**Background**

People with a small living room want the television, its player and the clutter around it in one low piece of furniture. They take it home in one carton and build it themselves. We need a low TV stand with open bays on top and drawer storage below.

We are a flat-pack furniture maker. We saw, rout, bore, band, wrap and lacquer, and buy in boards, timber, glass, metal sections, pressings, mouldings and fittings.

**Goals**

- Carry a 42 inch television, about 950 mm wide and up to 30 kg, with the top 430 to 530 mm above the floor.
- Take a player 430 wide, 300 deep and 100 mm high, with a pile of books 250 mm wide at each side. Allow 3 kg in each of the three places.
- Keep a strip 100 mm deep along the front of the bays free of anything fixed, for remote controls.
- Let a plug 45 mm across pass from the player to the wall.
- Store film cases 190 mm tall on end, and a soundbar 950 mm long, behind a closed front: 15 kg in all.
- Open the drawer storage by at least 220 mm with no more than 30 N. It stays shut by itself on a floor that slopes 2%.

**Constraints**

- 5,000 a year.
- At most 1300 mm wide and 460 mm deep when shut, handles included.
- At most 50 kg, for two people to carry. Every piece fits a carton 1300 x 500 mm inside.
- The buyer needs only a screwdriver to build it.
- Under the full load, no front edge sags more than 6 mm over the years.
- With no television and the full drawer storage open, it stands unaided. Fixed to a wall, it also stays up with 250 N pressing down on the open front.
- Dry, heated rooms; hard floor or carpet.

# The design

**What the brief loads and where**

The top takes 300 N, the bays 90 N and the drawer 150 N. Two cases govern: the television's weight above a wide opening, and a full open drawer with no television to hold the stand down.

**Decisions**

1. **One drawer of the full width.** Two drawers would give the shelf a middle upright, but each would be only about 496 mm wide inside, too short for the 950 mm soundbar. One drawer gives 1072 mm. The price is a shelf with no upright under it for 1134 mm.

2. **The back is the beam.** With a thin back, an 18 mm shelf 362 deep would carry the television alone. Two loads of 150 N, 291 mm in from the supports, bend it by about 12.5 mm on the first day (E = 3000 MPa). So the back is also 18 mm board, 439 high. On edge it is some 700 times as stiff as the shelf lying flat (439³ x 18 against 18³ x 362).

3. **Dividers work as brackets.** Two dividers, 240 deep and 112 high, stand at 285 mm from the middle. Dowels tie them to the top and shelf, and these to the back, so the front load hangs on the back. They leave a middle bay 552 wide, and stop 122 mm short of the front, which keeps the strip for remote controls clear. An upright of the same size stands under each end of the top. The side bays are then 273 wide, enough for the books and for a screwdriver at the left divider's cams.

4. **18 mm board throughout, except the drawer floor.** The boards come to 0.0544 m³, or 41 kg at 750 kg/m³, and about 44 kg with fittings and the shelf rail. Board of 25 mm would bring the stand to about 59 kg, over the limit. We use ready-faced MDF: its even core takes clean grooves and screws in its edges. The top and drawer front have gloss foil, the rest melamine.

5. **Stroke limited by tipping.** The cabinet's boards, without the drawer, weigh 29 kg and hold with 286 N x 0.22 m = 63 N m about the front edge of the feet. At a 225 mm stroke, the 12 kg drawer takes 120 N x 0.120 m = 14 N m and its contents 150 N x 0.086 m = 13 N m. That leaves 36 N m, or about 12 with all the contents at the front wall. A 250 mm stroke would give 25 mm more access, but leave only about 6 there. Full-extension slides with a 350 mm stroke would take 61 of the 63 N m.

6. **Roller slides, 350 long.** They are bought in pairs rated 35 kg, with their stop at 225 mm, and need 12.5 to 13.5 mm at each side; we leave 13. The drawer tilts in and lifts out without tools. Both rails end in 4% ramps, so the drawer runs home and stays shut without a latch.

7. **A drawer that hides its frame.** The front is 1170 x 335 and laps over the cabinet's edges. Four 3 mm bumpers set the shut gap. The drawer sides are 185 high. A 6 mm floor lies in grooves on all four edges, and a bearer 90 wide runs under its middle for a heavy object standing there.

8. **A pull strip along the whole upper edge.** Its lip stands out 15 mm, so a hand can pull anywhere. Its rear leg hooks behind the front and takes the pull; five screws hold it in place. The leg is 2 mm thick in a 3 mm gap, which leaves 1 mm.

9. **Joints for a screwdriver.** Twenty cam connectors hold the joints that should show no screw heads: the top, the drawer front, and the shelf on its sides. The bearer uses them too. Thirty-eight dowels locate the boards and carry shear. Thirty countersunk screws go in from below, from behind or through the drawer sides.

10. **Leads and wall.** A standard 60 mm grommet in the middle bay has a 52 mm throat; its notched cap closes around the leads. Two straps hang down behind the back and tie it to the wall. The closed back would hide their wall screws, so it has a 15 mm hole in front of each, which lets the screw and the screwdriver through with the drawer out. With 250 N on the lip of the open drawer, 0.27 m ahead of the feet, they hold (68 - 36) N m / 0.37 m, about 43 N each, or (68 - 12) N m / 0.37 m, about 76 N each, with all the contents at the front wall.

**Making 5,000 a year**

- **18 mm boards:** cut from ready-faced sheet and bored on a CNC router, then bored in the edges on a jig. Most face holes are on one side, for one set-up. Blind holes leave about 3 mm or more of board. Edges in sight are cut 1 mm short and banded with 1 mm PVC. The sides' pockets for the shelf rail are routed in the same set-up as their cam holes.
- **Grooved drawer boards:** the same, with a 6.5 mm groove 7 deep, under half the thickness.
- **Drawer floor:** a plain rectangle from 6 mm sheet, chamfered below.
- **Pull strip:** extruded aluminium with a 2 mm wall, sawn, drilled in a jig, polished and bright-anodised.
- **Bought:** slides, the shelf rail cut to length, cams and bolts, dowels, screws, grommet, feet, bumpers, straps and edge band.

**Building it at home**

1. Screw the slide tracks to the sides and the feet to the bottom.
2. Dowel and screw the dividers and end uprights to the shelf. Turn the shelf over onto them and lay the shelf rail on it. Lower the sides over the rail's ends and lock their cams.
3. With the cabinet on its front edges, add the back and then the bottom, and drive the screws.
4. Fit the straps and grommet, stand the cabinet up, lower the top on and lock its cams.
5. Join the bearer, drawer back and drawer sides, and slide in the floor.
6. Fit the pull strip and bumpers to the front, and cam it on.
7. Screw on the runners, fix the straps to the wall through the holes in the back, and tilt the drawer in.

**Check against the brief**

These verdicts are for the model that follows.

| Target | Verdict |
|---|---|
| Top 430 to 530 high, for a 950 wide television | Met: 480 high, 1170 wide |
| Player, books and clear strip | Met: middle bay 552 x 362 x 112, side bays 273, strip 122 |
| 45 mm plug | Met: 52 |
| 190 mm cases, 950 mm soundbar | Met: 269 under the shelf and 239 under its rail, 1072 wide |
| 30 kg on top, 9 kg in the bays, 15 kg in the drawer | To be tested; the slides carry 27 kg of their rated 35 |
| Opens 220 mm | Met: 225 |
| Opens with 30 N | To be tested: about 28 N at the 220 mm asked for, about 30 N at 225, with the load spread. Missed by the sum below with all of it in front: about 44 N at 220 |
| Stays shut on a 2% slope | Met: 4% ramps |
| 1300 wide, 460 deep | Met: 1170, and 418 with pull and straps |
| 50 kg | Met: about 44 kg |
| Carton 1300 x 500 | Met: largest board 1170 x 439 |
| Screwdriver only | Met for the stand; the wall may need a drill |
| 6 mm sag over the years | Met for the shelf's edge by the sum below, 3.3 mm at most; to be tested, with the top's edge |
| Stands with full open drawer | Met on a hard floor: 36 N m in hand with the load spread, about 12 with all of it at the front wall. To be tested on carpet, where the feet sink in and that last margin may go |
| 250 N on the open front | To be tested, with the slides, the straps and the reach to their wall screws; it tips without straps. The slides would carry about 52 kg, over their rated 35: they need a stronger pair, or their maker's figure for such a brief overload |

**Trade-offs, and what must be tested**

- **Pull force.** Fully open, the slide's wheels are only 98 mm apart. The moments of 28 N m about the front wheels press the rear wheels up with 280 N, so all wheels together carry about 830 N. At 3% rolling resistance that is 25 N; the pull itself, 0.29 m above the wheels, loads them further and brings it to about 30 N. With a 250 mm stroke, the wheels would end 73 mm apart and the pull at about 48 N. The brief asks for 30 N only up to 220 mm. There the wheels are 103 mm apart, 26 N m press the rear ones up with 255 N, all carry 780 N, and the pull is about 28 N with the load spread. With all the contents at the front wall, all wheels carry about 1230 N there and the pull is about 44 N, too much: the slides must then roll at 2% or less. The 3% is a guess, so this must be measured, also with the heavy things in front.
- **Creep.** Without a rail, the shelf's front edge is estimated to sag 2.4 mm at first. Over years this would grow to about 5.7 mm with a 15 kg television and 7.9 mm with the full load. So a steel tube 30 x 20 x 1.5 lies on edge under it, let 10 mm into both sides; steel doesn't creep. If this rail carried everything alone, the television's two loads of 150 N would bend it by 2.0 mm, and 225 N of boards and things in the bays by 1.3 mm (I = 15900 mm⁴, E = 210000 MPa): 3.3 mm in all. It leaves 49 mm free above the film cases. The top's front edge, 122 mm ahead of the dividers, adds its own bending and must be tested too.
- **The overhanging top is no seat.** A hand on a front corner lifts the rear edge and puts the cams in the back in tension. At 480 mm high it will still be sat on, so an upright stands under each end, as deep as the dividers, which narrows the side bays from 291 to 273 mm. The corners still reach 122 mm beyond these uprights. They, and the middle of the front edge, where no upright stands under the shelf, must be tested with a person's weight.

design.py (build123d, millimetres) builds the pieces and their assembly, and ends with product, the parts list, where each made piece names the folder of its shop programs. Its other words: bodies: what moves as one, the first standing still; joins: how the copies of a body hold; joints: a tree, each at 0 in the pose drawn; stops: copies that meet at the end of a range; order: each copy with the way it comes from, and how far; show: about six seconds of the product at work; carries: the load of its use; yearly: how many are made in a year; spec: the ratings, loads, sizes and flows of such a product; turn: leaves its place by turning.

FILE: design.py
"""Low flat-pack TV stand: three open bays over one wide drawer."""
from math import cos, radians, sin, sqrt

from build123d import *


# Cabinet; its rear face lies at y = 0
MATERIAL = "MDF"
WIDTH, DEPTH, HEIGHT = 1170, 380, 480
BOARD = 18
BAND, BAND_ROLL_W = 1, 22  # edge band on the cut edges in sight: thickness, and width before trimming
BAY_H = 112
DIVIDER_X, DIVIDER_D = 285, 240
FOOT_D, FOOT_H, FOOT_INSET_X, FOOT_INSET_Y = 40, 5, 45, 30
FOOT_RECESS = 1.5  # keeps the screw's head off the floor
GROMMET_BORE, GROMMET_RIM, RIM_H, CAP_D = 60, 68, 2, 55  # standard 60 cable grommet
CAP_H, CAP_WALL, CAP_NOTCH = 10, 1.5, 18
THROAT_D = 52  # the cap seats on its shoulder
SLEEVE_D, BARB_D, BARB_L = 59.8, 61.5, 2.7
FINGERS, FINGER_L, FINGER_SLIT = 12, 16, 2
REBATE_D, REBATE_DEPTH = 66, 3  # in the back's rear face, for the barbs
STRAP_L, STRAP_W, STRAP_T, STRAP_X, STRAP_Z = 200, 20, 2, 400, 430  # anti-tip straps to the wall
WALL_HOLE_D = 15  # through the back, for each strap's wall screw and the screwdriver
RAIL_W, RAIL_H, RAIL_WALL, RAIL_R = 20, 30, 1.5, 3  # steel tube under the shelf's front edge
RAIL_INSET, RAIL_SEAT, RAIL_PLAY = 20, 10, 0.5  # its ends lie in pockets in the sides

# Drawer
FRONT_H, FRONT_Z = 335, 12
BUMPER_D, BUMPER_TIP_D, BUMPER_H, BUMPER_INSET = 10, 8.4, 3, 40  # the shut front rests on four
BOX_H, BOX_Z, BOX_INSIDE_D = 185, 35, 310
BOX_D = 350
FLOOR_T, FLOOR_RISE, FLOOR_PLAY, FLOOR_LEAD = 6, 22, 0.5, 1
GROOVE_W, GROOVE_DEPTH = FLOOR_T + FLOOR_PLAY, 7
BEARER_W = 90
PULL_W, PULL_H, PULL_NOSE, PULL_WALL, PULL_R = 35, 20, 4, 2, 0.8

# Standard bottom-mounted roller slide, 350 long, for a side space of 12.5 to 13.5; heights from the drawer's lower edge
SLIDE_L, SLIDE_GAP, STROKE = 350, 13, 225  # the stop is set against tipping
RUNNER_H, FLANGE_W, STEEL = 16, 10, 1.2  # bends drawn sharp
RUNNER_HOLES, RUNNER_HOLE_D, RUNNER_HOLE_Z = (22, 86, 182), 4.5, 7  # spare, from its nose
RUNNER_SLOT, RUNNER_SLOT_L = 68, 24
RAMP_L, RAMP_H = 50, 2  # the drawer runs home down these; one straight slope on each rail
CRADLE_W, STOP_H = 15, 2.5  # flange under the drawer side, and the stop that meets the front wheel
WHEEL_D, WHEEL_W, WHEEL_X, AXLE_D = 20, 8, 3, 6  # nylon wheels, drawn as one with their rails
FRONT_WHEEL_Y, REAR_WHEEL_Z, WHEEL_PLAY = 14, 14, 0.4
TRACK_SETBACK, TRACK_HOLES = 2, (37, 165, 261)  # System 32
LOWER_FLANGE_Y, UPPER_FLANGE_Y = 28, 56  # the rear wheel drops in between these
LIFT_ROOM, LIFT_ANGLE = 5, 2.5  # under the track's lug: the drawer tilts over its stops and comes out
HEAD_RISE = 1.8  # of a screw's head above the board, in a rail

# Fittings
PITCH = 32  # System 32
CAM_D, CAM_H, CAM_EDGE = 15, 13.5, 34  # standard cam connector (Minifix 15) for 18 board, drilling distance 34
CAM_PLAY, CAM_HOLLOW_R, CAM_THROW, CAM_LID, CAM_SLIT = 0.2, 5, 1.25, 4, 4
CAM_BITE = 110  # degrees at which both lips bear on the bolt's head, as drawn; the rest of the half turn draws 0.5
CROSS_L, CROSS_W, CROSS_DEPTH = 8, 1.5, 2.5
BOLT_THREAD_D, BOLT_THREAD_L, BOLT_PILOT, BOLT_BORE = 6.3, 11, 5, 8
BOLT_D, BOLT_L, NECK_D, BOLT_HEAD_D = 7.5, 25, 3.6, 6.5
BOLT_SLOT, BOLT_SLOT_DEPTH = 1, 1.5  # for the screwdriver
DOWEL_D, DOWEL_L, DOWEL_IN_FACE, DOWEL_ROOM = 8, 30, 12, 0.5
TIP_ROOM = 1  # under bolts and screws
LONG_D, LONG_L = 4, 50  # connecting screws
SHORT_D, SHORT_L = 3.5, 16
PILOT = {LONG_D: 2.8, SHORT_D: 2.5}
SCREW_PLAY = 0.5
SIDE_CAM_INSET, DIVIDER_CAM_INSET = 45, 64
SCREW_INSET = 70  # from the corners of a board
BACK_CAMS_X = (-512, -160, 160, 512)
BACK_SCREWS_X, SHELF_DOWEL_X = (-352, -128, 128, 352), 256
BOTTOM_SCREWS_X = (-480, -160, 160, 480)
BOX_FITTING_RISE = 48  # above and below the middle of the drawer side
PULL_SCREWS_X, PULL_SCREW_DROP = (-512, -256, 0, 256, 512), 11.5

# Sizes that follow
SIDE_Z = FOOT_H + BOARD
TOP_Z = HEIGHT - BOARD
SHELF_Z, BAY_MID_Z = TOP_Z - BAY_H - BOARD, TOP_Z - BAY_H / 2
SIDE_H, SIDE_D, SIDE_X = SHELF_Z - SIDE_Z, DEPTH - BOARD, (WIDTH - BOARD) / 2
SIDE_Y, DIVIDER_Y = -BOARD - SIDE_D / 2, -BOARD - DIVIDER_D / 2
BACK_H = TOP_Z - SIDE_Z
OPENING = WIDTH - 2 * BOARD
RAIL_L, RAIL_Y = OPENING + 2 * (RAIL_SEAT - RAIL_PLAY), RAIL_INSET - DEPTH
BOX_W = OPENING - 2 * SLIDE_GAP
BOX_INSIDE_W, BOX_X = BOX_W - 2 * BOARD, (BOX_W - BOARD) / 2
BOX_FRONT_Y = -DEPTH - BUMPER_H - STROKE
BOX_BACK_Y, FLOOR_Y = BOX_FRONT_Y + BOX_INSIDE_D, BOX_FRONT_Y + BOX_INSIDE_D / 2
BOX_MID_Z, FLOOR_Z = BOX_Z + BOX_H / 2, BOX_Z + FLOOR_RISE
GROOVE_Z, BEARER_Z = FLOOR_Z + GROOVE_W / 2, FLOOR_Z - BOARD / 2
FLOOR_LAP, FRONT_GROOVE_L = GROOVE_DEPTH - FLOOR_PLAY, BOX_INSIDE_W + 2 * GROOVE_DEPTH
PULL_LIP = PULL_W - PULL_WALL - BOARD
WHEEL_R, RACE_Z = WHEEL_D / 2, RUNNER_H - STEEL
REAR_WHEEL_Y = SLIDE_L - WHEEL_R
DROP_IN_Y = (FRONT_WHEEL_Y + WHEEL_R + UPPER_FLANGE_Y) / 2  # the rear wheel's way in, on the track
STOP_Y = BUMPER_H + STROKE + FRONT_WHEEL_Y + sqrt(STOP_H * (WHEEL_D - STOP_H))
HEAD_REACH = CAM_HOLLOW_R - sqrt(BOLT_HEAD_D**2 - CAM_SLIT**2) / 2  # from the hollow's middle, with the head on the lips
HEAD_Z = CAM_EDGE - CAM_THROW * cos(radians(CAM_BITE)) - sqrt(HEAD_REACH**2 - (CAM_THROW * sin(radians(CAM_BITE)))**2)

LEFT, RIGHT = BOTH = (-1, 1)
X, Y, Z = Vector(1, 0, 0), Vector(0, 1, 0), Vector(0, 0, 1)
HANGING = (Align.CENTER, Align.CENTER, Align.MAX)
STANDING = (Align.CENTER, Align.CENTER, Align.MIN)


def spot(x, y, z, out, face=None):
    """A fitting's place: its axis points to `out`, and its cam opens toward `face`."""
    return Plane((x, y, z), x_dir=face, z_dir=out).location


def pair(middle, length, inset):
    """Two places on an edge, each `inset` from its end."""
    return [middle + s * (length / 2 - inset) for s in BOTH]


def edge(out, across, along):
    """The middle of the edge that faces `out`, on a board that measures `across` that way."""
    return spot(*(out * across / 2), out, along)


def both(places):
    return places[LEFT] + places[RIGHT]


# Where the middle of each board lies
TOP = Pos(0, -DEPTH / 2, TOP_Z + BOARD / 2)
SHELF = Pos(0, SIDE_Y, SHELF_Z + BOARD / 2)
BOTTOM = Pos(0, -DEPTH / 2, FOOT_H + BOARD / 2)
BACK = Pos(0, -BOARD / 2, SIDE_Z + BACK_H / 2)
SIDE = {s: Pos(s * SIDE_X, SIDE_Y, SIDE_Z + SIDE_H / 2) for s in BOTH}
DIVIDER = {s: Pos(s * DIVIDER_X, DIVIDER_Y, BAY_MID_Z) for s in BOTH}
END_UPRIGHT = {s: Pos(s * SIDE_X, DIVIDER_Y, BAY_MID_Z) for s in BOTH}
SHELF_RAIL = Pos(0, RAIL_Y, SHELF_Z - RAIL_H / 2)
FRONT = Pos(0, BOX_FRONT_Y - BOARD / 2, FRONT_Z + FRONT_H / 2)
BOX_SIDE = {s: Pos(s * BOX_X, BOX_FRONT_Y + BOX_D / 2, BOX_MID_Z) for s in BOTH}
BOX_BACK = Pos(0, BOX_BACK_Y + BOARD / 2, BOX_MID_Z)
FLOOR = Pos(0, FLOOR_Y, FLOOR_Z + FLOOR_T / 2)
BEARER = Pos(0, FLOOR_Y, BEARER_Z)

# Edge bands: length, the boards that take it, and its edges on them
BANDED = {"Top-1": TOP, "Shelf-1": SHELF, "Bottom-1": BOTTOM, "Back-1": BACK,
          "Left side-1": SIDE[LEFT], "Right side-1": SIDE[RIGHT], "Divider-1": DIVIDER[LEFT], "Divider-2": DIVIDER[RIGHT],
          "End upright-1": END_UPRIGHT[LEFT], "End upright-2": END_UPRIGHT[RIGHT],
          "Drawer front-1": FRONT, "Drawer back-1": BOX_BACK,
          "Left drawer side-1": BOX_SIDE[LEFT], "Right drawer side-1": BOX_SIDE[RIGHT]}
ENDS = [edge(s * X, WIDTH, Y) for s in BOTH]
OAK_BANDS = {
    "Top front band": (WIDTH - 2 * BAND, ["Top-1"], [edge(-Y, DEPTH, X)]),
    "Top end band": (DEPTH, ["Top-1"], ENDS),
    "Shelf front band": (WIDTH - 2 * BAND, ["Shelf-1"], [edge(-Y, SIDE_D, X)]),
    "Shelf end band": (SIDE_D, ["Shelf-1"], ENDS),
    "Side band": (SIDE_H, ["Left side-1", "Right side-1"], [edge(-Y, SIDE_D, Z)]),
    "Divider band": (BAY_H, ["Divider-1", "Divider-2", "End upright-1", "End upright-2"], [edge(-Y, DIVIDER_D, Z)])}
WHITE_BANDS = {
    "Bottom front band": (WIDTH - 2 * BAND, ["Bottom-1"], [edge(-Y, DEPTH, X)]),
    "Bottom end band": (DEPTH, ["Bottom-1"], ENDS),
    "Back band": (BACK_H, ["Back-1"], [edge(s * X, WIDTH, Z) for s in BOTH]),
    "Front long band": (WIDTH - 2 * BAND, ["Drawer front-1"], [edge(s * Z, FRONT_H, X) for s in BOTH]),
    "Front end band": (FRONT_H, ["Drawer front-1"], [edge(s * X, WIDTH, Z) for s in BOTH]),
    "Drawer side band": (BOX_D, ["Left drawer side-1", "Right drawer side-1"], [edge(Z, BOX_H, Y)]),
    "Drawer back band": (BOX_INSIDE_W, ["Drawer back-1"], [edge(Z, BOX_H, X)])}
BANDS = OAK_BANDS | WHITE_BANDS

# Pull, grommet, slides, feet, bumpers and straps
PULL = Pos(0, BOX_FRONT_Y + PULL_WALL, FRONT_Z + FRONT_H + PULL_WALL)
GROMMET = spot(0, -BOARD, BAY_MID_Z, -Y, Z)
TRACK = {s: Pos(s * OPENING / 2, -DEPTH, BOX_Z) for s in BOTH}
RUNNER = {s: Pos(s * BOX_W / 2, BOX_FRONT_Y, BOX_Z) for s in BOTH}
FEET = [spot(x, y, 0, -Z) for x in (0, *pair(0, WIDTH, FOOT_INSET_X)) for y in pair(-DEPTH / 2, DEPTH, FOOT_INSET_Y)]
BUMPERS = [spot(s * SIDE_X, BOX_FRONT_Y, z, -Y) for s in BOTH for z in pair(FRONT.position.Z, FRONT_H, BUMPER_INSET)]
STRAPS = [spot(s * STRAP_X, STRAP_T, STRAP_Z, Y, -Z) for s in BOTH]
WALL_HOLES = [strap * Pos(STRAP_L - STRAP_W, 0, -STRAP_T) for strap in STRAPS]  # in front of their free eyes

# Cam bolts
BOX_FITTINGS_Z = [BOX_MID_Z + s * BOX_FITTING_RISE for s in BOTH]
SIDE_BOLTS = {s: [spot(s * SIDE_X, y, SHELF_Z, -Z, -s * X) for y in pair(SIDE_Y, SIDE_D, SIDE_CAM_INSET)] for s in BOTH}
DIVIDER_BOLTS = {s: [spot(s * DIVIDER_X, y, TOP_Z, -Z, -X)
                     for y in pair(DIVIDER_Y, DIVIDER_D, DIVIDER_CAM_INSET)] for s in BOTH}
BACK_BOLTS = [spot(x, -BOARD / 2, TOP_Z, -Z, Y) for x in BACK_CAMS_X]
FRONT_BOLTS = {s: [spot(s * BOX_X, BOX_FRONT_Y, z, Y, -s * X)  # the upper two share a pull on the tall front
                   for z in (*BOX_FITTINGS_Z, BOX_FITTINGS_Z[-1] - PITCH)] for s in BOTH}
BEARER_FRONT_BOLT = spot(0, BOX_FRONT_Y, BEARER_Z, Y, -Z)
BEARER_REAR_BOLT = spot(0, BOX_BACK_Y, BEARER_Z, -Y, -Z)
TOP_BOLTS = both(DIVIDER_BOLTS) + BACK_BOLTS
FACE_BOLTS = both(FRONT_BOLTS) + [BEARER_FRONT_BOLT]
DRAWER_BOLTS = FACE_BOLTS + [BEARER_REAR_BOLT]
BOLTS = both(SIDE_BOLTS) + TOP_BOLTS + DRAWER_BOLTS
CAM = spot(BOARD / 2, 0, CAM_EDGE, X, -Z) * Rot(0, 0, 180 - CAM_BITE)  # from its bolt

# Dowels
SIDE_DOWELS = {s: [spot(s * SIDE_X, y, SHELF_Z, -Z) for y in pair(SIDE_Y, SIDE_D, SIDE_CAM_INSET + PITCH)] for s in BOTH}
SIDE_FOOT_DOWELS = {s: [spot(s * SIDE_X, y, SIDE_Z, Z) for y in pair(SIDE_Y, SIDE_D, SCREW_INSET + PITCH)] for s in BOTH}
# Dowelled to top and shelf, and these to the back, each divider is a bracket that hangs the television on the back
DIVIDER_DOWELS = {s: [spot(s * DIVIDER_X, y, TOP_Z, -Z) for y in pair(DIVIDER_Y, DIVIDER_D, PITCH)] for s in BOTH}
DIVIDER_FOOT_DOWELS = {s: [spot(s * DIVIDER_X, y, SHELF_Z + BOARD, Z) for y in pair(DIVIDER_Y, DIVIDER_D, PITCH)] for s in BOTH}
END_DOWELS = {s: [spot(s * SIDE_X, y, TOP_Z, -Z) for y in pair(DIVIDER_Y, DIVIDER_D, PITCH)] for s in BOTH}
END_FOOT_DOWELS = {s: [spot(s * SIDE_X, y, SHELF_Z + BOARD, Z) for y in pair(DIVIDER_Y, DIVIDER_D, PITCH)] for s in BOTH}
BACK_DOWELS = [spot(s * x, -BOARD / 2, TOP_Z, -Z) for s in BOTH for x in (BACK_CAMS_X[-2] + PITCH, BACK_CAMS_X[-1] - PITCH)]
SHELF_DOWELS = [spot(s * SHELF_DOWEL_X, -BOARD, SHELF_Z + BOARD / 2, -Y) for s in BOTH]
FRONT_DOWELS = {s: [spot(s * BOX_X, BOX_FRONT_Y, BOX_FITTINGS_Z[0] + PITCH, Y)] for s in BOTH}
BOX_DOWELS = {s: [spot(s * BOX_INSIDE_W / 2, BOX_BACK_Y + BOARD / 2, z, -s * X) for z in BOX_FITTINGS_Z] for s in BOTH}
BEARER_FRONT_DOWELS = [spot(PITCH, BOX_FRONT_Y, BEARER_Z, Y)]  # staggered: the bearer only fits cams down
BEARER_REAR_DOWELS = [spot(-PITCH, BOX_BACK_Y, BEARER_Z, -Y)]
DRAWER_DOWELS = both(FRONT_DOWELS) + both(BOX_DOWELS) + BEARER_FRONT_DOWELS + BEARER_REAR_DOWELS
TOP_DOWELS = both(DIVIDER_DOWELS) + both(END_DOWELS) + BACK_DOWELS
DOWELS = (both(SIDE_DOWELS) + both(SIDE_FOOT_DOWELS) + both(DIVIDER_FOOT_DOWELS) + both(END_FOOT_DOWELS)
          + SHELF_DOWELS + TOP_DOWELS + DRAWER_DOWELS)

# Connecting screws
UNDER_SIDE = {s: [spot(s * SIDE_X, y, FOOT_H, -Z) for y in pair(SIDE_Y, SIDE_D, SCREW_INSET)] for s in BOTH}
UNDER_DIVIDER = {s: [spot(s * DIVIDER_X, y, SHELF_Z, -Z) for y in pair(DIVIDER_Y, DIVIDER_D, SCREW_INSET)] for s in BOTH}
UNDER_END = {s: [spot(s * SIDE_X, DIVIDER_Y, SHELF_Z, -Z)] for s in BOTH}  # the sides hide these heads
UNDER_BACK = [spot(x, -BOARD / 2, FOOT_H, -Z) for x in BOTTOM_SCREWS_X]
BEHIND_SIDE = {s: [spot(s * SIDE_X, 0, z, Y) for z in (SIDE_Z + SCREW_INSET, SHELF_Z - SCREW_INSET)] for s in BOTH}
BEHIND_DIVIDER = {s: [spot(s * DIVIDER_X, 0, BAY_MID_Z, Y)] for s in BOTH}
BEHIND_END = {s: [spot(s * SIDE_X, 0, BAY_MID_Z, Y)] for s in BOTH}
BEHIND_SHELF = [spot(x, 0, SHELF_Z + BOARD / 2, Y) for x in BACK_SCREWS_X]
BACK_SCREWS = both(BEHIND_SIDE) + both(BEHIND_DIVIDER) + both(BEHIND_END) + BEHIND_SHELF
BOX_SCREWS = {s: [spot(s * BOX_W / 2, BOX_BACK_Y + BOARD / 2, z, s * X)
                  for z in pair(BOX_MID_Z, BOX_H, SCREW_INSET)] for s in BOTH}
LONG_SCREWS = both(UNDER_SIDE) + both(UNDER_DIVIDER) + both(UNDER_END) + UNDER_BACK + BACK_SCREWS + both(BOX_SCREWS)

# Short screws
TRACK_SCREWS = {s: [TRACK[s] * spot(-s * HEAD_RISE, y, REAR_WHEEL_Z, -s * X) for y in TRACK_HOLES] for s in BOTH}
RUNNER_SCREWS = {s: [RUNNER[s] * spot(-s * BOARD / 2, y, -HEAD_RISE, -Z) for y in pair(BOX_D / 2, BOX_D, SCREW_INSET)]
                 for s in BOTH}
PULL_HOLES = [spot(x, 0, -PULL_WALL - PULL_SCREW_DROP, Y) for x in PULL_SCREWS_X]
PULL_SCREWS = [PULL * hole for hole in PULL_HOLES]
FOOT_SCREWS = [foot * Pos(0, 0, -FOOT_RECESS) for foot in FEET]
SHORT_SCREWS = FOOT_SCREWS + both(TRACK_SCREWS) + both(RUNNER_SCREWS) + PULL_SCREWS + STRAPS


def on(board, places):
    """The places, from the middle of that board."""
    return Locations([board.inverse() * place for place in places])


def trim_for_bands(name):
    for length, boards, edges in BANDS.values():
        if name in boards:
            with Locations(edges):
                Box(length, BOARD, BAND, align=HANGING, mode=Mode.SUBTRACT)


def face_dowels(board, dowels):
    with on(board, dowels):
        Hole(DOWEL_D / 2, DOWEL_IN_FACE + DOWEL_ROOM)


def edge_dowels(board, dowels):
    with on(board, dowels):
        Hole(DOWEL_D / 2, DOWEL_L - DOWEL_IN_FACE)  # the dowel seats here, which sets how far it stands out


def face_bores(board, bolts, dowels):
    with on(board, bolts):
        Hole(BOLT_PILOT / 2, BOLT_THREAD_L + TIP_ROOM)
    face_dowels(board, dowels)


def edge_bores(board, bolts, dowels):
    with on(board, [bolt * CAM for bolt in bolts]):
        Hole(CAM_D / 2, CAM_H)
    with on(board, bolts):
        Hole(BOLT_BORE / 2, CAM_EDGE)
    edge_dowels(board, dowels)


def countersunk_hole(d, depth):
    CounterSinkHole((d + SCREW_PLAY) / 2, d, depth, counter_sink_angle=90)


def screw_holes(board, screws):
    with on(board, screws):
        countersunk_hole(LONG_D, BOARD)


def pilots(board, screws, d, length):
    with on(board, screws):
        Hole(PILOT[d] / 2, length + TIP_ROOM)


def floor_groove(board, place, length):
    with BuildSketch(Plane(board.inverse() * place)) as groove:
        SlotCenterToCenter(length, GROOVE_W)
    extrude(groove.sketch, -GROOVE_DEPTH, mode=Mode.SUBTRACT)


def rail_pocket(board, place):
    with BuildSketch(Plane(board.inverse() * place)) as pocket:
        RectangleRounded(RAIL_W + 2 * RAIL_PLAY, 2 * RAIL_H, RAIL_R)  # its upper half lies above the board
    extrude(pocket.sketch, -RAIL_SEAT, mode=Mode.SUBTRACT)


def make_top():
    with BuildPart() as top:
        Box(WIDTH, DEPTH, BOARD)
        trim_for_bands("Top-1")
        face_bores(TOP, TOP_BOLTS, TOP_DOWELS)
    return top.part


def make_shelf():
    with BuildPart() as shelf:
        Box(WIDTH, SIDE_D, BOARD)
        trim_for_bands("Shelf-1")
        face_bores(SHELF, both(SIDE_BOLTS), both(SIDE_DOWELS) + both(DIVIDER_FOOT_DOWELS) + both(END_FOOT_DOWELS))
        edge_dowels(SHELF, SHELF_DOWELS)
        screw_holes(SHELF, both(UNDER_DIVIDER) + both(UNDER_END))
        pilots(SHELF, BEHIND_SHELF, LONG_D, LONG_L)
    return shelf.part

def make_bottom():
    with BuildPart() as bottom:
        Box(WIDTH, DEPTH, BOARD)
        trim_for_bands("Bottom-1")
        face_dowels(BOTTOM, both(SIDE_FOOT_DOWELS))
        screw_holes(BOTTOM, both(UNDER_SIDE) + UNDER_BACK)
        pilots(BOTTOM, FOOT_SCREWS, SHORT_D, SHORT_L)
    return bottom.part


def make_back():
    with BuildPart() as back:
        Box(WIDTH, BOARD, BACK_H)
        trim_for_bands("Back-1")
        with on(BACK, [spot(0, 0, BAY_MID_Z, Y)]):
            CounterBoreHole(GROMMET_BORE / 2, REBATE_D / 2, REBATE_DEPTH)
        edge_bores(BACK, BACK_BOLTS, BACK_DOWELS)
        face_dowels(BACK, SHELF_DOWELS)
        screw_holes(BACK, BACK_SCREWS)
        pilots(BACK, UNDER_BACK, LONG_D, LONG_L)
        pilots(BACK, STRAPS, SHORT_D, SHORT_L)
        with on(BACK, WALL_HOLES):
            Hole(WALL_HOLE_D / 2, BOARD)
    return back.part


def side(s, name):
    with BuildPart() as panel:
        Box(BOARD, SIDE_D, SIDE_H)
        trim_for_bands(name)
        rail_pocket(SIDE[s], spot(s * OPENING / 2, RAIL_Y, SHELF_Z, -s * X, Y))
        edge_bores(SIDE[s], SIDE_BOLTS[s], SIDE_DOWELS[s] + SIDE_FOOT_DOWELS[s])
        pilots(SIDE[s], UNDER_SIDE[s] + BEHIND_SIDE[s], LONG_D, LONG_L)
        pilots(SIDE[s], TRACK_SCREWS[s], SHORT_D, SHORT_L)
    return panel.part


def make_left_side():
    return side(LEFT, "Left side-1")


def make_right_side():
    return side(RIGHT, "Right side-1")


def make_divider():
    with BuildPart() as divider:
        Box(BOARD, DIVIDER_D, BAY_H)
        trim_for_bands("Divider-1")
        edge_bores(DIVIDER[LEFT], DIVIDER_BOLTS[LEFT], DIVIDER_DOWELS[LEFT] + DIVIDER_FOOT_DOWELS[LEFT])
        pilots(DIVIDER[LEFT], UNDER_DIVIDER[LEFT] + BEHIND_DIVIDER[LEFT], LONG_D, LONG_L)
    return divider.part


def make_end_upright():
    with BuildPart() as upright:
        Box(BOARD, DIVIDER_D, BAY_H)
        trim_for_bands("End upright-1")
        edge_dowels(END_UPRIGHT[LEFT], END_DOWELS[LEFT] + END_FOOT_DOWELS[LEFT])
        pilots(END_UPRIGHT[LEFT], UNDER_END[LEFT] + BEHIND_END[LEFT], LONG_D, LONG_L)
    return upright.part


def make_shelf_rail():
    with BuildPart() as rail:
        with BuildSketch(Plane.YZ):
            RectangleRounded(RAIL_W, RAIL_H, RAIL_R)
            RectangleRounded(RAIL_W - 2 * RAIL_WALL, RAIL_H - 2 * RAIL_WALL, RAIL_R - RAIL_WALL, mode=Mode.SUBTRACT)
        extrude(amount=RAIL_L / 2, both=True)
    return rail.part


def make_drawer_front():
    with BuildPart() as front:
        Box(WIDTH, BOARD, FRONT_H)
        trim_for_bands("Drawer front-1")
        floor_groove(FRONT, spot(0, BOX_FRONT_Y, GROOVE_Z, Y, X), FRONT_GROOVE_L)
        face_bores(FRONT, FACE_BOLTS, both(FRONT_DOWELS) + BEARER_FRONT_DOWELS)
        pilots(FRONT, PULL_SCREWS, SHORT_D, SHORT_L)
    return front.part


def drawer_side(s, name):
    with BuildPart() as panel:
        Box(BOARD, BOX_D, BOX_H)
        trim_for_bands(name)
        floor_groove(BOX_SIDE[s], spot(s * BOX_INSIDE_W / 2, BOX_FRONT_Y + BOX_D / 2, GROOVE_Z, -s * X, Y), BOX_D)
        edge_bores(BOX_SIDE[s], FRONT_BOLTS[s], FRONT_DOWELS[s])
        face_dowels(BOX_SIDE[s], BOX_DOWELS[s])
        screw_holes(BOX_SIDE[s], BOX_SCREWS[s])
        pilots(BOX_SIDE[s], RUNNER_SCREWS[s], SHORT_D, SHORT_L)
    return panel.part


def make_left_drawer_side():
    return drawer_side(LEFT, "Left drawer side-1")


def make_right_drawer_side():
    return drawer_side(RIGHT, "Right drawer side-1")


def make_drawer_back():
    with BuildPart() as back:
        Box(BOX_INSIDE_W, BOARD, BOX_H)
        trim_for_bands("Drawer back-1")
        floor_groove(BOX_BACK, spot(0, BOX_BACK_Y, GROOVE_Z, -Y, X), BOX_INSIDE_W)
        face_bores(BOX_BACK, [BEARER_REAR_BOLT], BEARER_REAR_DOWELS)
        edge_dowels(BOX_BACK, both(BOX_DOWELS))
        pilots(BOX_BACK, both(BOX_SCREWS), LONG_D, LONG_L)
    return back.part

def make_drawer_floor():
    with BuildPart() as floor:
        Box(BOX_INSIDE_W + 2 * FLOOR_LAP, BOX_INSIDE_D + 2 * FLOOR_LAP, FLOOR_T)
        chamfer(floor.edges().group_by(Axis.Z)[0], FLOOR_LEAD)  # leads it into the grooves
    return floor.part


def make_floor_bearer():
    with BuildPart() as bearer:
        Box(BEARER_W, BOX_INSIDE_D, BOARD)
        edge_bores(BEARER, [BEARER_FRONT_BOLT, BEARER_REAR_BOLT], BEARER_FRONT_DOWELS + BEARER_REAR_DOWELS)
    return bearer.part


def make_pull_strip():
    with BuildPart() as pull:
        with BuildSketch(Plane.YZ) as section:
            Rectangle(PULL_W, PULL_WALL, align=Align.MAX)
            Rectangle(PULL_WALL, PULL_H, align=Align.MAX)
            with Locations((PULL_WALL - PULL_W, 0)):  # nose for the fingertips
                Rectangle(PULL_WALL, PULL_NOSE, align=Align.MAX)
            corners = section.vertices().sort_by_distance((-PULL_WALL, -PULL_WALL))[1:]
            fillet(corners, PULL_R)
        extrude(amount=WIDTH / 2, both=True)
        with Locations(PULL_HOLES):
            countersunk_hole(SHORT_D, PULL_WALL)
    return pull.part


def flange(*line):
    """A rail's flange from the side: one sheet thick above that line."""
    Polygon(*line, *[(y, z + STEEL) for y, z in reversed(line)], align=None)


def wheel(y, z, near, far):
    """A wheel on a rivet that reaches from x = near to its outer face at x = far."""
    with BuildSketch(Plane.YZ.offset(far)) as rivet, Locations((y, z)):
        Circle(AXLE_D / 2)
    extrude(rivet.sketch, near - far)
    with BuildSketch(Plane.YZ.offset(far)) as tyre, Locations((y, z)):
        Circle(WHEEL_R)
    extrude(tyre.sketch, WHEEL_W if near > far else -WHEEL_W)


def make_left_slide_track():
    nose, end = TRACK_SETBACK, TRACK_SETBACK + SLIDE_L
    axle_z, roof = RACE_Z - WHEEL_R, REAR_WHEEL_Z + WHEEL_R
    sill = roof - WHEEL_D - WHEEL_PLAY - STEEL
    lower_edge = [(LOWER_FLANGE_Y, sill), (end - RAMP_L, sill), (end, sill - RAMP_H)]
    with BuildPart() as track:
        with BuildSketch(Plane.YZ):
            Polygon((nose, axle_z - WHEEL_R), (FRONT_WHEEL_Y + WHEEL_R, axle_z - WHEEL_R), *lower_edge,
                    (end, roof + STEEL), (nose, roof + STEEL), align=None)
        extrude(amount=STEEL)
        with BuildSketch(Plane.YZ):
            flange(*lower_edge)
            flange((UPPER_FLANGE_Y, roof), (end, roof))  # holds the rear wheel down when the drawer is out
            flange(*[(FRONT_WHEEL_Y + y, RUNNER_H + LIFT_ROOM) for y in (0, WHEEL_R)])  # lug over the runner
        extrude(amount=FLANGE_W)
        wheel(FRONT_WHEEL_Y, axle_z, STEEL, WHEEL_X + WHEEL_W)
        with on(TRACK[LEFT], TRACK_SCREWS[LEFT]):
            countersunk_hole(SHORT_D, HEAD_RISE)
    return track.part


def make_left_slide_runner():
    race = [(0, RACE_Z + RAMP_H), (RAMP_L, RACE_Z), (STOP_Y, RACE_Z)]
    with BuildPart() as runner:
        with BuildSketch(Plane.YZ):
            Polygon((0, 0), (SLIDE_L, 0), (SLIDE_L, RUNNER_H), (RAMP_L, RUNNER_H), (0, RUNNER_H + RAMP_H), align=None)
            with Locations((REAR_WHEEL_Y, REAR_WHEEL_Z)):  # ear for the rear wheel
                Circle(AXLE_D)
            with Locations((RUNNER_SLOT, RUNNER_HOLE_Z)):
                SlotOverall(RUNNER_SLOT_L, RUNNER_HOLE_D, mode=Mode.SUBTRACT)
        extrude(amount=-STEEL)
        with Locations([spot(-STEEL, y, RUNNER_HOLE_Z, -X) for y in RUNNER_HOLES]):
            CounterSinkHole(RUNNER_HOLE_D / 2, (RUNNER_HOLE_D + STEEL) / 2, STEEL, counter_sink_angle=90)
        with BuildSketch(Plane.YZ):  # rolls on the front wheel, and ends in the stop
            flange(*race)
            with Locations((STOP_Y, RUNNER_H)):
                Rectangle(STEEL, STEEL + STOP_H, align=(Align.MIN, Align.MAX))
        extrude(amount=-FLANGE_W)
        with Locations((-STEEL, 0, -STEEL)):  # the drawer side stands on this
            Box(STEEL + CRADLE_W, SLIDE_L, STEEL, align=Align.MIN)
        wheel(REAR_WHEEL_Y, REAR_WHEEL_Z, -STEEL, WHEEL_X - SLIDE_GAP)
        with on(RUNNER[LEFT], RUNNER_SCREWS[LEFT]):
            countersunk_hole(SHORT_D, HEAD_RISE)
    return runner.part


def make_right_slide_track():
    return mirror(make_left_slide_track(), Plane.YZ)


def make_right_slide_runner():
    return mirror(make_left_slide_runner(), Plane.YZ)


def make_cam():
    with BuildPart() as cam:
        Cylinder((CAM_D - CAM_PLAY) / 2, CAM_H, align=HANGING)
        with Locations((-CAM_THROW, 0, -CAM_LID)):  # the eccentric flank draws the bolt's head in
            Cylinder(CAM_HOLLOW_R, CAM_H, align=HANGING, mode=Mode.SUBTRACT)
        with Locations((0, (BOLT_HEAD_D - CAM_D) / 2, -BOARD / 2)):  # half a turn of slit; the head rides on its two lips
            Box(CAM_D, CAM_D, CAM_SLIT, mode=Mode.SUBTRACT)
        with Locations((-CAM_D / 2, 0, -BOARD / 2)):  # mouth
            Box(CAM_D, CAM_SLIT, CAM_H, align=HANGING, mode=Mode.SUBTRACT)
        with PolarLocations(0, 2, angular_range=180):
            Box(CROSS_L, CROSS_W, CROSS_DEPTH, align=HANGING, mode=Mode.SUBTRACT)
    return cam.part


def make_cam_bolt():
    with BuildPart() as bolt:
        Cylinder(BOLT_THREAD_D / 2, BOLT_THREAD_L, align=HANGING)
        Cylinder(BOLT_D / 2, BOLT_L, align=STANDING)
        Cylinder(NECK_D / 2, HEAD_Z, align=STANDING)
        with Locations((0, 0, HEAD_Z)):
            Sphere(BOLT_HEAD_D / 2)
        with Locations((0, 0, HEAD_Z + BOLT_HEAD_D / 2)):
            Box(BOLT_D, BOLT_SLOT, BOLT_SLOT_DEPTH, align=HANGING, mode=Mode.SUBTRACT)
    return bolt.part


def make_dowel():  # without its flutes
    with BuildPart() as dowel:
        with Locations((0, 0, -DOWEL_IN_FACE)):
            Cylinder(DOWEL_D / 2, DOWEL_L, align=STANDING)
        chamfer(dowel.edges().filter_by(GeomType.CIRCLE), DOWEL_D / 10)
    return dowel.part


def make_screw(d, length):
    with BuildPart() as screw:
        with BuildSketch(Plane.XZ):
            Polygon((0, 0), (0, -length), (d / 20, -length), (d / 2, 1.2 * d - length), (d / 2, -d / 2), (d, 0), align=None)
        revolve()
        with PolarLocations(0, 2, angular_range=180):
            Box(d, d / 4, d / 3, align=HANGING, mode=Mode.SUBTRACT)
    return screw.part


def make_foot():
    with BuildPart() as foot:
        Cylinder(FOOT_D / 2, FOOT_H, align=HANGING)
        fillet(foot.edges().sort_by(Axis.Z)[-1], FOOT_H / 2)
        with Locations((0, 0, -FOOT_RECESS)):
            countersunk_hole(SHORT_D, FOOT_H)
    return foot.part


def make_bumper():
    with BuildPart() as bumper:
        Cone(BUMPER_TIP_D / 2, BUMPER_D / 2, BUMPER_H, align=HANGING)
    return bumper.part


def make_anti_tip_strap():  # its free eye takes a screw and plug that suit the buyer's wall
    with BuildPart() as strap:
        with BuildSketch(), Locations(((STRAP_L - STRAP_W) / 2, 0)):
            SlotOverall(STRAP_L, STRAP_W)
        extrude(amount=-STRAP_T)
        with Locations((0, 0), (STRAP_L - STRAP_W, 0)):
            countersunk_hole(SHORT_D, STRAP_T)
    return strap.part


def make_grommet_ring():
    with BuildPart() as ring:
        Cylinder(GROMMET_RIM / 2, RIM_H, align=STANDING)
        Cylinder(SLEEVE_D / 2, BOARD, align=HANGING)
        with Locations((0, 0, -BOARD)):
            Cone(SLEEVE_D / 2, BARB_D / 2, BARB_L, align=STANDING)
            with PolarLocations(0, FINGERS // 2, angular_range=180):
                Box(GROMMET_RIM, FINGER_SLIT, FINGER_L, align=STANDING, mode=Mode.SUBTRACT)
        with Locations((0, 0, RIM_H)):
            CounterBoreHole(THROAT_D / 2, CAP_D / 2, RIM_H)
        with Locations((0, 0, FINGER_L - BOARD)):  # the fingers are thin behind the throat
            Cylinder(CAP_D / 2, FINGER_L, align=HANGING, mode=Mode.SUBTRACT)
        fillet(ring.edges().group_by(Axis.Z)[-1], RIM_H / 2)
    return ring.part


def make_grommet_cap():
    with BuildPart() as cap:
        Cylinder(CAP_D / 2, RIM_H, align=HANGING)
        Cylinder(THROAT_D / 2, CAP_H, align=HANGING)
        fillet(cap.edges().sort_by(Axis.Z)[-1], RIM_H / 2)
        with Locations((0, 0, -CAP_WALL)):
            Cylinder(THROAT_D / 2 - CAP_WALL, CAP_H, align=HANGING, mode=Mode.SUBTRACT)
        with Locations(((CAP_D - CAP_NOTCH / 2) / 2, 0)):
            Hole(CAP_NOTCH / 2)
    return cap.part


def make_band(length):  # square where the bander rounds its edges
    with BuildPart() as band:
        Box(length, BOARD, BAND, align=HANGING)
    return band.part


def bands(piece):
    length, boards, edges = BANDS[piece]
    return [BANDED[board] * place * make_band(length) for board in boards for place in edges]

if __name__ == "__main__":
    divider, foot, bumper, strap = make_divider(), make_foot(), make_bumper(), make_anti_tip_strap()
    cam, bolt, dowel = make_cam(), make_cam_bolt(), make_dowel()
    long_screw, short_screw = make_screw(LONG_D, LONG_L), make_screw(SHORT_D, SHORT_L)
    assembly = Compound(children=[
        BOTTOM * make_bottom(),  # Bottom-1
        SIDE[LEFT] * make_left_side(),  # Left side-1
        SIDE[RIGHT] * make_right_side(),  # Right side-1
        SHELF * make_shelf(),  # Shelf-1
        BACK * make_back(),  # Back-1
        *[DIVIDER[s] * divider for s in BOTH],  # Divider
        *[END_UPRIGHT[s] * make_end_upright() for s in BOTH],  # End upright
        SHELF_RAIL * make_shelf_rail(),  # Shelf rail-1
        TOP * make_top(),  # Top-1
        FRONT * make_drawer_front(),  # Drawer front-1
        BOX_SIDE[LEFT] * make_left_drawer_side(),  # Left drawer side-1
        BOX_SIDE[RIGHT] * make_right_drawer_side(),  # Right drawer side-1
        BOX_BACK * make_drawer_back(),  # Drawer back-1
        FLOOR * make_drawer_floor(),  # Drawer floor-1
        BEARER * make_floor_bearer(),  # Floor bearer-1
        PULL * make_pull_strip(),  # Pull strip-1
        *bands("Top front band"),  # Top front band
        *bands("Top end band"),  # Top end band
        *bands("Shelf front band"),  # Shelf front band
        *bands("Shelf end band"),  # Shelf end band
        *bands("Side band"),  # Side band
        *bands("Divider band"),  # Divider band
        *bands("Bottom front band"),  # Bottom front band
        *bands("Bottom end band"),  # Bottom end band
        *bands("Back band"),  # Back band
        *bands("Front long band"),  # Front long band
        *bands("Front end band"),  # Front end band
        *bands("Drawer side band"),  # Drawer side band
        *bands("Drawer back band"),  # Drawer back band
        GROMMET * make_grommet_ring(),  # Grommet ring-1
        GROMMET * Pos(0, 0, RIM_H) * make_grommet_cap(),  # Grommet cap-1
        TRACK[LEFT] * make_left_slide_track(),  # Left slide track-1
        TRACK[RIGHT] * make_right_slide_track(),  # Right slide track-1
        RUNNER[LEFT] * make_left_slide_runner(),  # Left slide runner-1
        RUNNER[RIGHT] * make_right_slide_runner(),  # Right slide runner-1
        *[place * foot for place in FEET],  # Foot
        *[place * bumper for place in BUMPERS],  # Bumper
        *[place * strap for place in STRAPS],  # Anti-tip strap
        *[place * bolt for place in BOLTS],  # Cam bolt
        *[place * CAM * cam for place in BOLTS],  # Cam
        *[place * dowel for place in DOWELS],  # Dowel
        *[place * long_screw for place in LONG_SCREWS],  # Long screw
        *[place * short_screw for place in SHORT_SCREWS],  # Short screw
    ])

PLACES = {"Foot": FEET, "Bumper": BUMPERS, "Anti-tip strap": STRAPS, "Cam bolt": BOLTS, "Cam": BOLTS, "Dowel": DOWELS,
          "Long screw": LONG_SCREWS, "Short screw": SHORT_SCREWS}
BAND_COPIES = {f"{piece}-{n}": seat for piece, (_, boards, edges) in BANDS.items()
               for n, seat in enumerate([(board, place) for board in boards for place in edges], 1)}


def copies(piece, places):
    return [f"{piece}-{PLACES[piece].index(place) + 1}" for place in places]


def put(way, *names, travel=60):
    return {"put": names, "from": way, "travel": travel}


def fit(piece, places):
    """Fittings go in along their axes."""
    return put(places[0].z_axis.direction, *copies(piece, places))


def push_dowels(places):
    """Dowels go into the board's edge first."""
    return put(-places[0].z_axis.direction, *copies("Dowel", places))


def lock_cams(bolts):
    """Each cam is pushed in over its bolt's head and turned until it is tight."""
    axes = [(bolt * CAM).z_axis for bolt in bolts]
    return [{**put(axis.direction, name, travel=20), "turn": {"at": axis.position, "axis": axis.direction, "angle": CAM_BITE}}
            for name, axis in zip(copies("Cam", bolts), axes)]


def banding(board):
    """Each board gets its bands before it is packed."""
    steps = [put(place.z_axis.direction, name) for name, (owner, place) in BAND_COPIES.items() if owner == board]
    return {"group": f"banded {board}", "steps": [{"put": [board]}, *steps]}


def dowelled_upright(name, dowels):
    return {"group": f"dowelled {name}", "steps": [{"put": [f"@banded {name}"]}, push_dowels(dowels)]}


def cabinet_side(s, hand):
    """The track and the dowels go on while the side lies flat."""
    return {"group": f"{hand} side", "steps": [
        {"put": [f"@banded {hand} side-1"]}, put(-s * X, f"{hand} slide track-1"), fit("Short screw", TRACK_SCREWS[s]),
        push_dowels(SIDE_DOWELS[s]), push_dowels(SIDE_FOOT_DOWELS[s])]}


def panel(name, finish):
    return {"folder": name.lower().replace(" ", "_"), "material": MATERIAL, "finish": finish}


def edge_band(name, finish):
    return {"bought": f"PVC edging {BAND} thick off a roll {BAND_ROLL_W} wide, glued on long and trimmed flush "
                      f"to {BANDS[name][0]:.0f} x {BOARD}", "material": "PVC", "finish": finish}


def slide(hand):
    return {"bought": f"bottom-mounted roller drawer slide {SLIDE_L}, {hand.lower()}, self-closing, lift-out, stop at {STROKE}, "
                      "side space 12.5 to 13.5, 35 kg a pair", "material": "steel DC01", "finish": "black paint"}


HANDS = {LEFT: "Left", RIGHT: "Right"}
CONNECTOR = f"furniture cam connector {CAM_D} with bolt for drilling distance {CAM_EDGE}, for {BOARD} mm board"
GROMMET_UNIT = {"bought": "snap-in cable grommet 60 with cap", "material": "ABS", "finish": "black plastic"}

product = {
    "name": "Low TV stand with drawer",
    "yearly": 5000,
    "pieces": {
        "Top": panel("Top", "#a2a3a6 plastic"),  # this and the front are cut from board faced with gloss PET foil
        "Drawer front": panel("Drawer front", "white plastic"),
        **{name: panel(name, "oak") for name in ("Bottom", "Left side", "Right side", "Shelf", "Back", "Divider", "End upright")},
        **{name: panel(name, "white plastic")  # melamine faces
           for name in ("Left drawer side", "Right drawer side", "Drawer back", "Drawer floor", "Floor bearer")},
        "Pull strip": {"folder": "pull_strip", "material": "aluminium 6063-T6", "finish": "polished aluminium"},
        "Shelf rail": {"bought": f"rectangular steel tube {RAIL_H} x {RAIL_W} x {RAIL_WALL}, cut to {RAIL_L:.0f}",
                       "material": "steel DC01", "finish": "black paint"},
        **{name: edge_band(name, "oak") for name in OAK_BANDS},
        **{name: edge_band(name, "white plastic") for name in WHITE_BANDS},
        **{f"{hand} slide {rail}": slide(hand) for hand in HANDS.values() for rail in ("track", "runner")},
        "Grommet ring": GROMMET_UNIT,
        "Grommet cap": GROMMET_UNIT,
        "Foot": {"bought": "screw-on furniture glide 40 x 5", "material": "PP", "finish": "grey plastic"},
        "Bumper": {"bought": f"FOOT {BUMPER_D}x{BUMPER_H}"},
        "Anti-tip strap": {"bought": f"furniture anti-tip strap {STRAP_L} x {STRAP_W}", "material": "PA6", "finish": "white plastic"},
        "Cam": {"bought": CONNECTOR, "material": "zinc", "finish": "zinc"},
        "Cam bolt": {"bought": CONNECTOR, "material": "cold-heading steel C10C", "finish": "zinc steel",
                     "threads": [{"male": True, "d": BOLT_THREAD_D, "pitch": -2.2,
                                  "from": [0, 0, 0], "to": [0, 0, -BOLT_THREAD_L]}]},
        "Dowel": {"bought": "fluted beech dowel 8 x 30", "material": "beech", "finish": "beech"},
        "Long screw": {"bought": f"WOOD {LONG_D}x{LONG_L}"},
        "Short screw": {"bought": f"WOOD {SHORT_D}x{SHORT_L}"}},
    "bodies": {
        "cabinet": ["Bottom-1"],
        "drawer": ["Drawer front-1", "Left drawer side-1", "Right drawer side-1", "Drawer back-1", "Drawer floor-1",
                   "Floor bearer-1", "Pull strip-1", "Left slide runner-1", "Right slide runner-1", *copies("Bumper", BUMPERS),
                   *[name for name, (board, _) in BAND_COPIES.items() if "drawer" in board.lower()],
                   *copies("Cam bolt", DRAWER_BOLTS), *copies("Cam", DRAWER_BOLTS), *copies("Dowel", DRAWER_DOWELS),
                   *copies("Long screw", both(BOX_SCREWS)), *copies("Short screw", both(RUNNER_SCREWS) + PULL_SCREWS)]},
    "joins": [  # the dowels are pushed in dry, lie shut in blind holes and carry shear only
        ["Grommet ring-1", "Back-1", "snap"],
        *[[name, "Drawer front-1", "glue"] for name in copies("Bumper", BUMPERS)],
        *[[name, board, "glue"] for name, (board, _) in BAND_COPIES.items()]],
    # The drawer runs level here; on its ramps it sinks 1.3 as it shuts, which keeps it shut
    "joints": [{"name": "drawer", "type": "slide", "on": "cabinet", "moves": "drawer",
                "at": [0, -DEPTH, BOX_Z + RACE_Z], "axis": [0, -1, 0], "range": [-STROKE, 0]}],
    "stops": [{"joint": "drawer", "at": -STROKE, "between": ["Bumper-2", "Side band-1"]},
              {"joint": "drawer", "at": 0, "between": ["Left slide runner-1", "Left slide track-1"]}],

    "order": [
        *[banding(board) for board in BANDED],
        *[cabinet_side(s, hand) for s, hand in HANDS.items()],
        *[dowelled_upright(f"Divider-{n}", DIVIDER_FOOT_DOWELS[s]) for n, s in enumerate(BOTH, 1)],
        *[dowelled_upright(f"End upright-{n}", END_FOOT_DOWELS[s]) for n, s in enumerate(BOTH, 1)],
        {"group": "bottom", "steps": [{"put": ["@banded Bottom-1"]}, fit("Foot", FEET), fit("Short screw", FOOT_SCREWS)]},
        # The shelf takes its rail and sides upside down; the cabinet then lies on its front edges, and is stood up for the top
        {"put": ["@banded Shelf-1"]}, put(Z, "@dowelled Divider-1", "@dowelled Divider-2"),
        put(Z, "@dowelled End upright-1", "@dowelled End upright-2"),
        fit("Long screw", both(UNDER_DIVIDER) + both(UNDER_END)), fit("Cam bolt", both(SIDE_BOLTS)),
        put(-Z, "Shelf rail-1"), put(-Z, "@Left side", "@Right side"), *lock_cams(both(SIDE_BOLTS)),
        push_dowels(SHELF_DOWELS), put(Y, "@banded Back-1"),
        put(-Z, "@bottom"), fit("Long screw", both(UNDER_SIDE) + UNDER_BACK), fit("Long screw", BACK_SCREWS),
        fit("Anti-tip strap", STRAPS), fit("Short screw", STRAPS),
        put(-Y, "Grommet ring-1"), put(-Y, "Grommet cap-1"), push_dowels(TOP_DOWELS),
        {"group": "top", "steps": [{"put": ["@banded Top-1"]}, fit("Cam bolt", TOP_BOLTS)]},
        put(Z, "@top"), *lock_cams(TOP_BOLTS),
        {"group": "front", "steps": [
            {"put": ["@banded Drawer front-1"]}, put(Z, "Pull strip-1"), fit("Short screw", PULL_SCREWS),
            put(Y, *copies("Bumper", BUMPERS)), fit("Cam bolt", FACE_BOLTS)]},
        {"group": "bearer", "steps": [{"put": ["Floor bearer-1"]}, push_dowels(BEARER_REAR_DOWELS)]},
        {"group": "box", "steps": [
            {"put": ["@banded Drawer back-1"]}, fit("Cam bolt", [BEARER_REAR_BOLT]),
            put(-Y, "@bearer"), *lock_cams([BEARER_REAR_BOLT]),
            push_dowels(BOX_DOWELS[LEFT]), put(-X, "@banded Left drawer side-1"), fit("Long screw", BOX_SCREWS[LEFT]),
            push_dowels(BOX_DOWELS[RIGHT]), put(X, "@banded Right drawer side-1"), fit("Long screw", BOX_SCREWS[RIGHT]),
            put(-Y, "Drawer floor-1", travel=BOX_D), push_dowels(both(FRONT_DOWELS) + BEARER_FRONT_DOWELS),
            put(-Y, "@front"), *lock_cams(FACE_BOLTS),
            put(-Z, "Left slide runner-1", "Right slide runner-1"), fit("Short screw", both(RUNNER_SCREWS))]},
        # The drawer is tilted in: its rear wheels drop behind the front ones, and its stops pass over these
        {"put": ["@box"], "path": [-Y * (REAR_WHEEL_Y - BUMPER_H - STROKE - DROP_IN_Y), Z * WHEEL_D, -Y * BOX_D],
         "turn": {"at": [0, BOX_FRONT_Y + REAR_WHEEL_Y, BOX_Z + REAR_WHEEL_Z], "axis": -X, "angle": LIFT_ANGLE}}],
    "show": [{"move": {"drawer": -STROKE}, "seconds": 2.5}, {"move": {"drawer": -STROKE}, "seconds": 1},
             {"move": {"drawer": 0}, "seconds": 2.5}],
    "carries": [{"on": ["Top-1"], "newtons": 300}, {"on": ["Shelf-1"], "newtons": 90},
                {"on": ["Drawer floor-1"], "newtons": 150}],
    "spec": {"size": [WIDTH, 400 + STROKE + PULL_LIP, HEIGHT]},
}
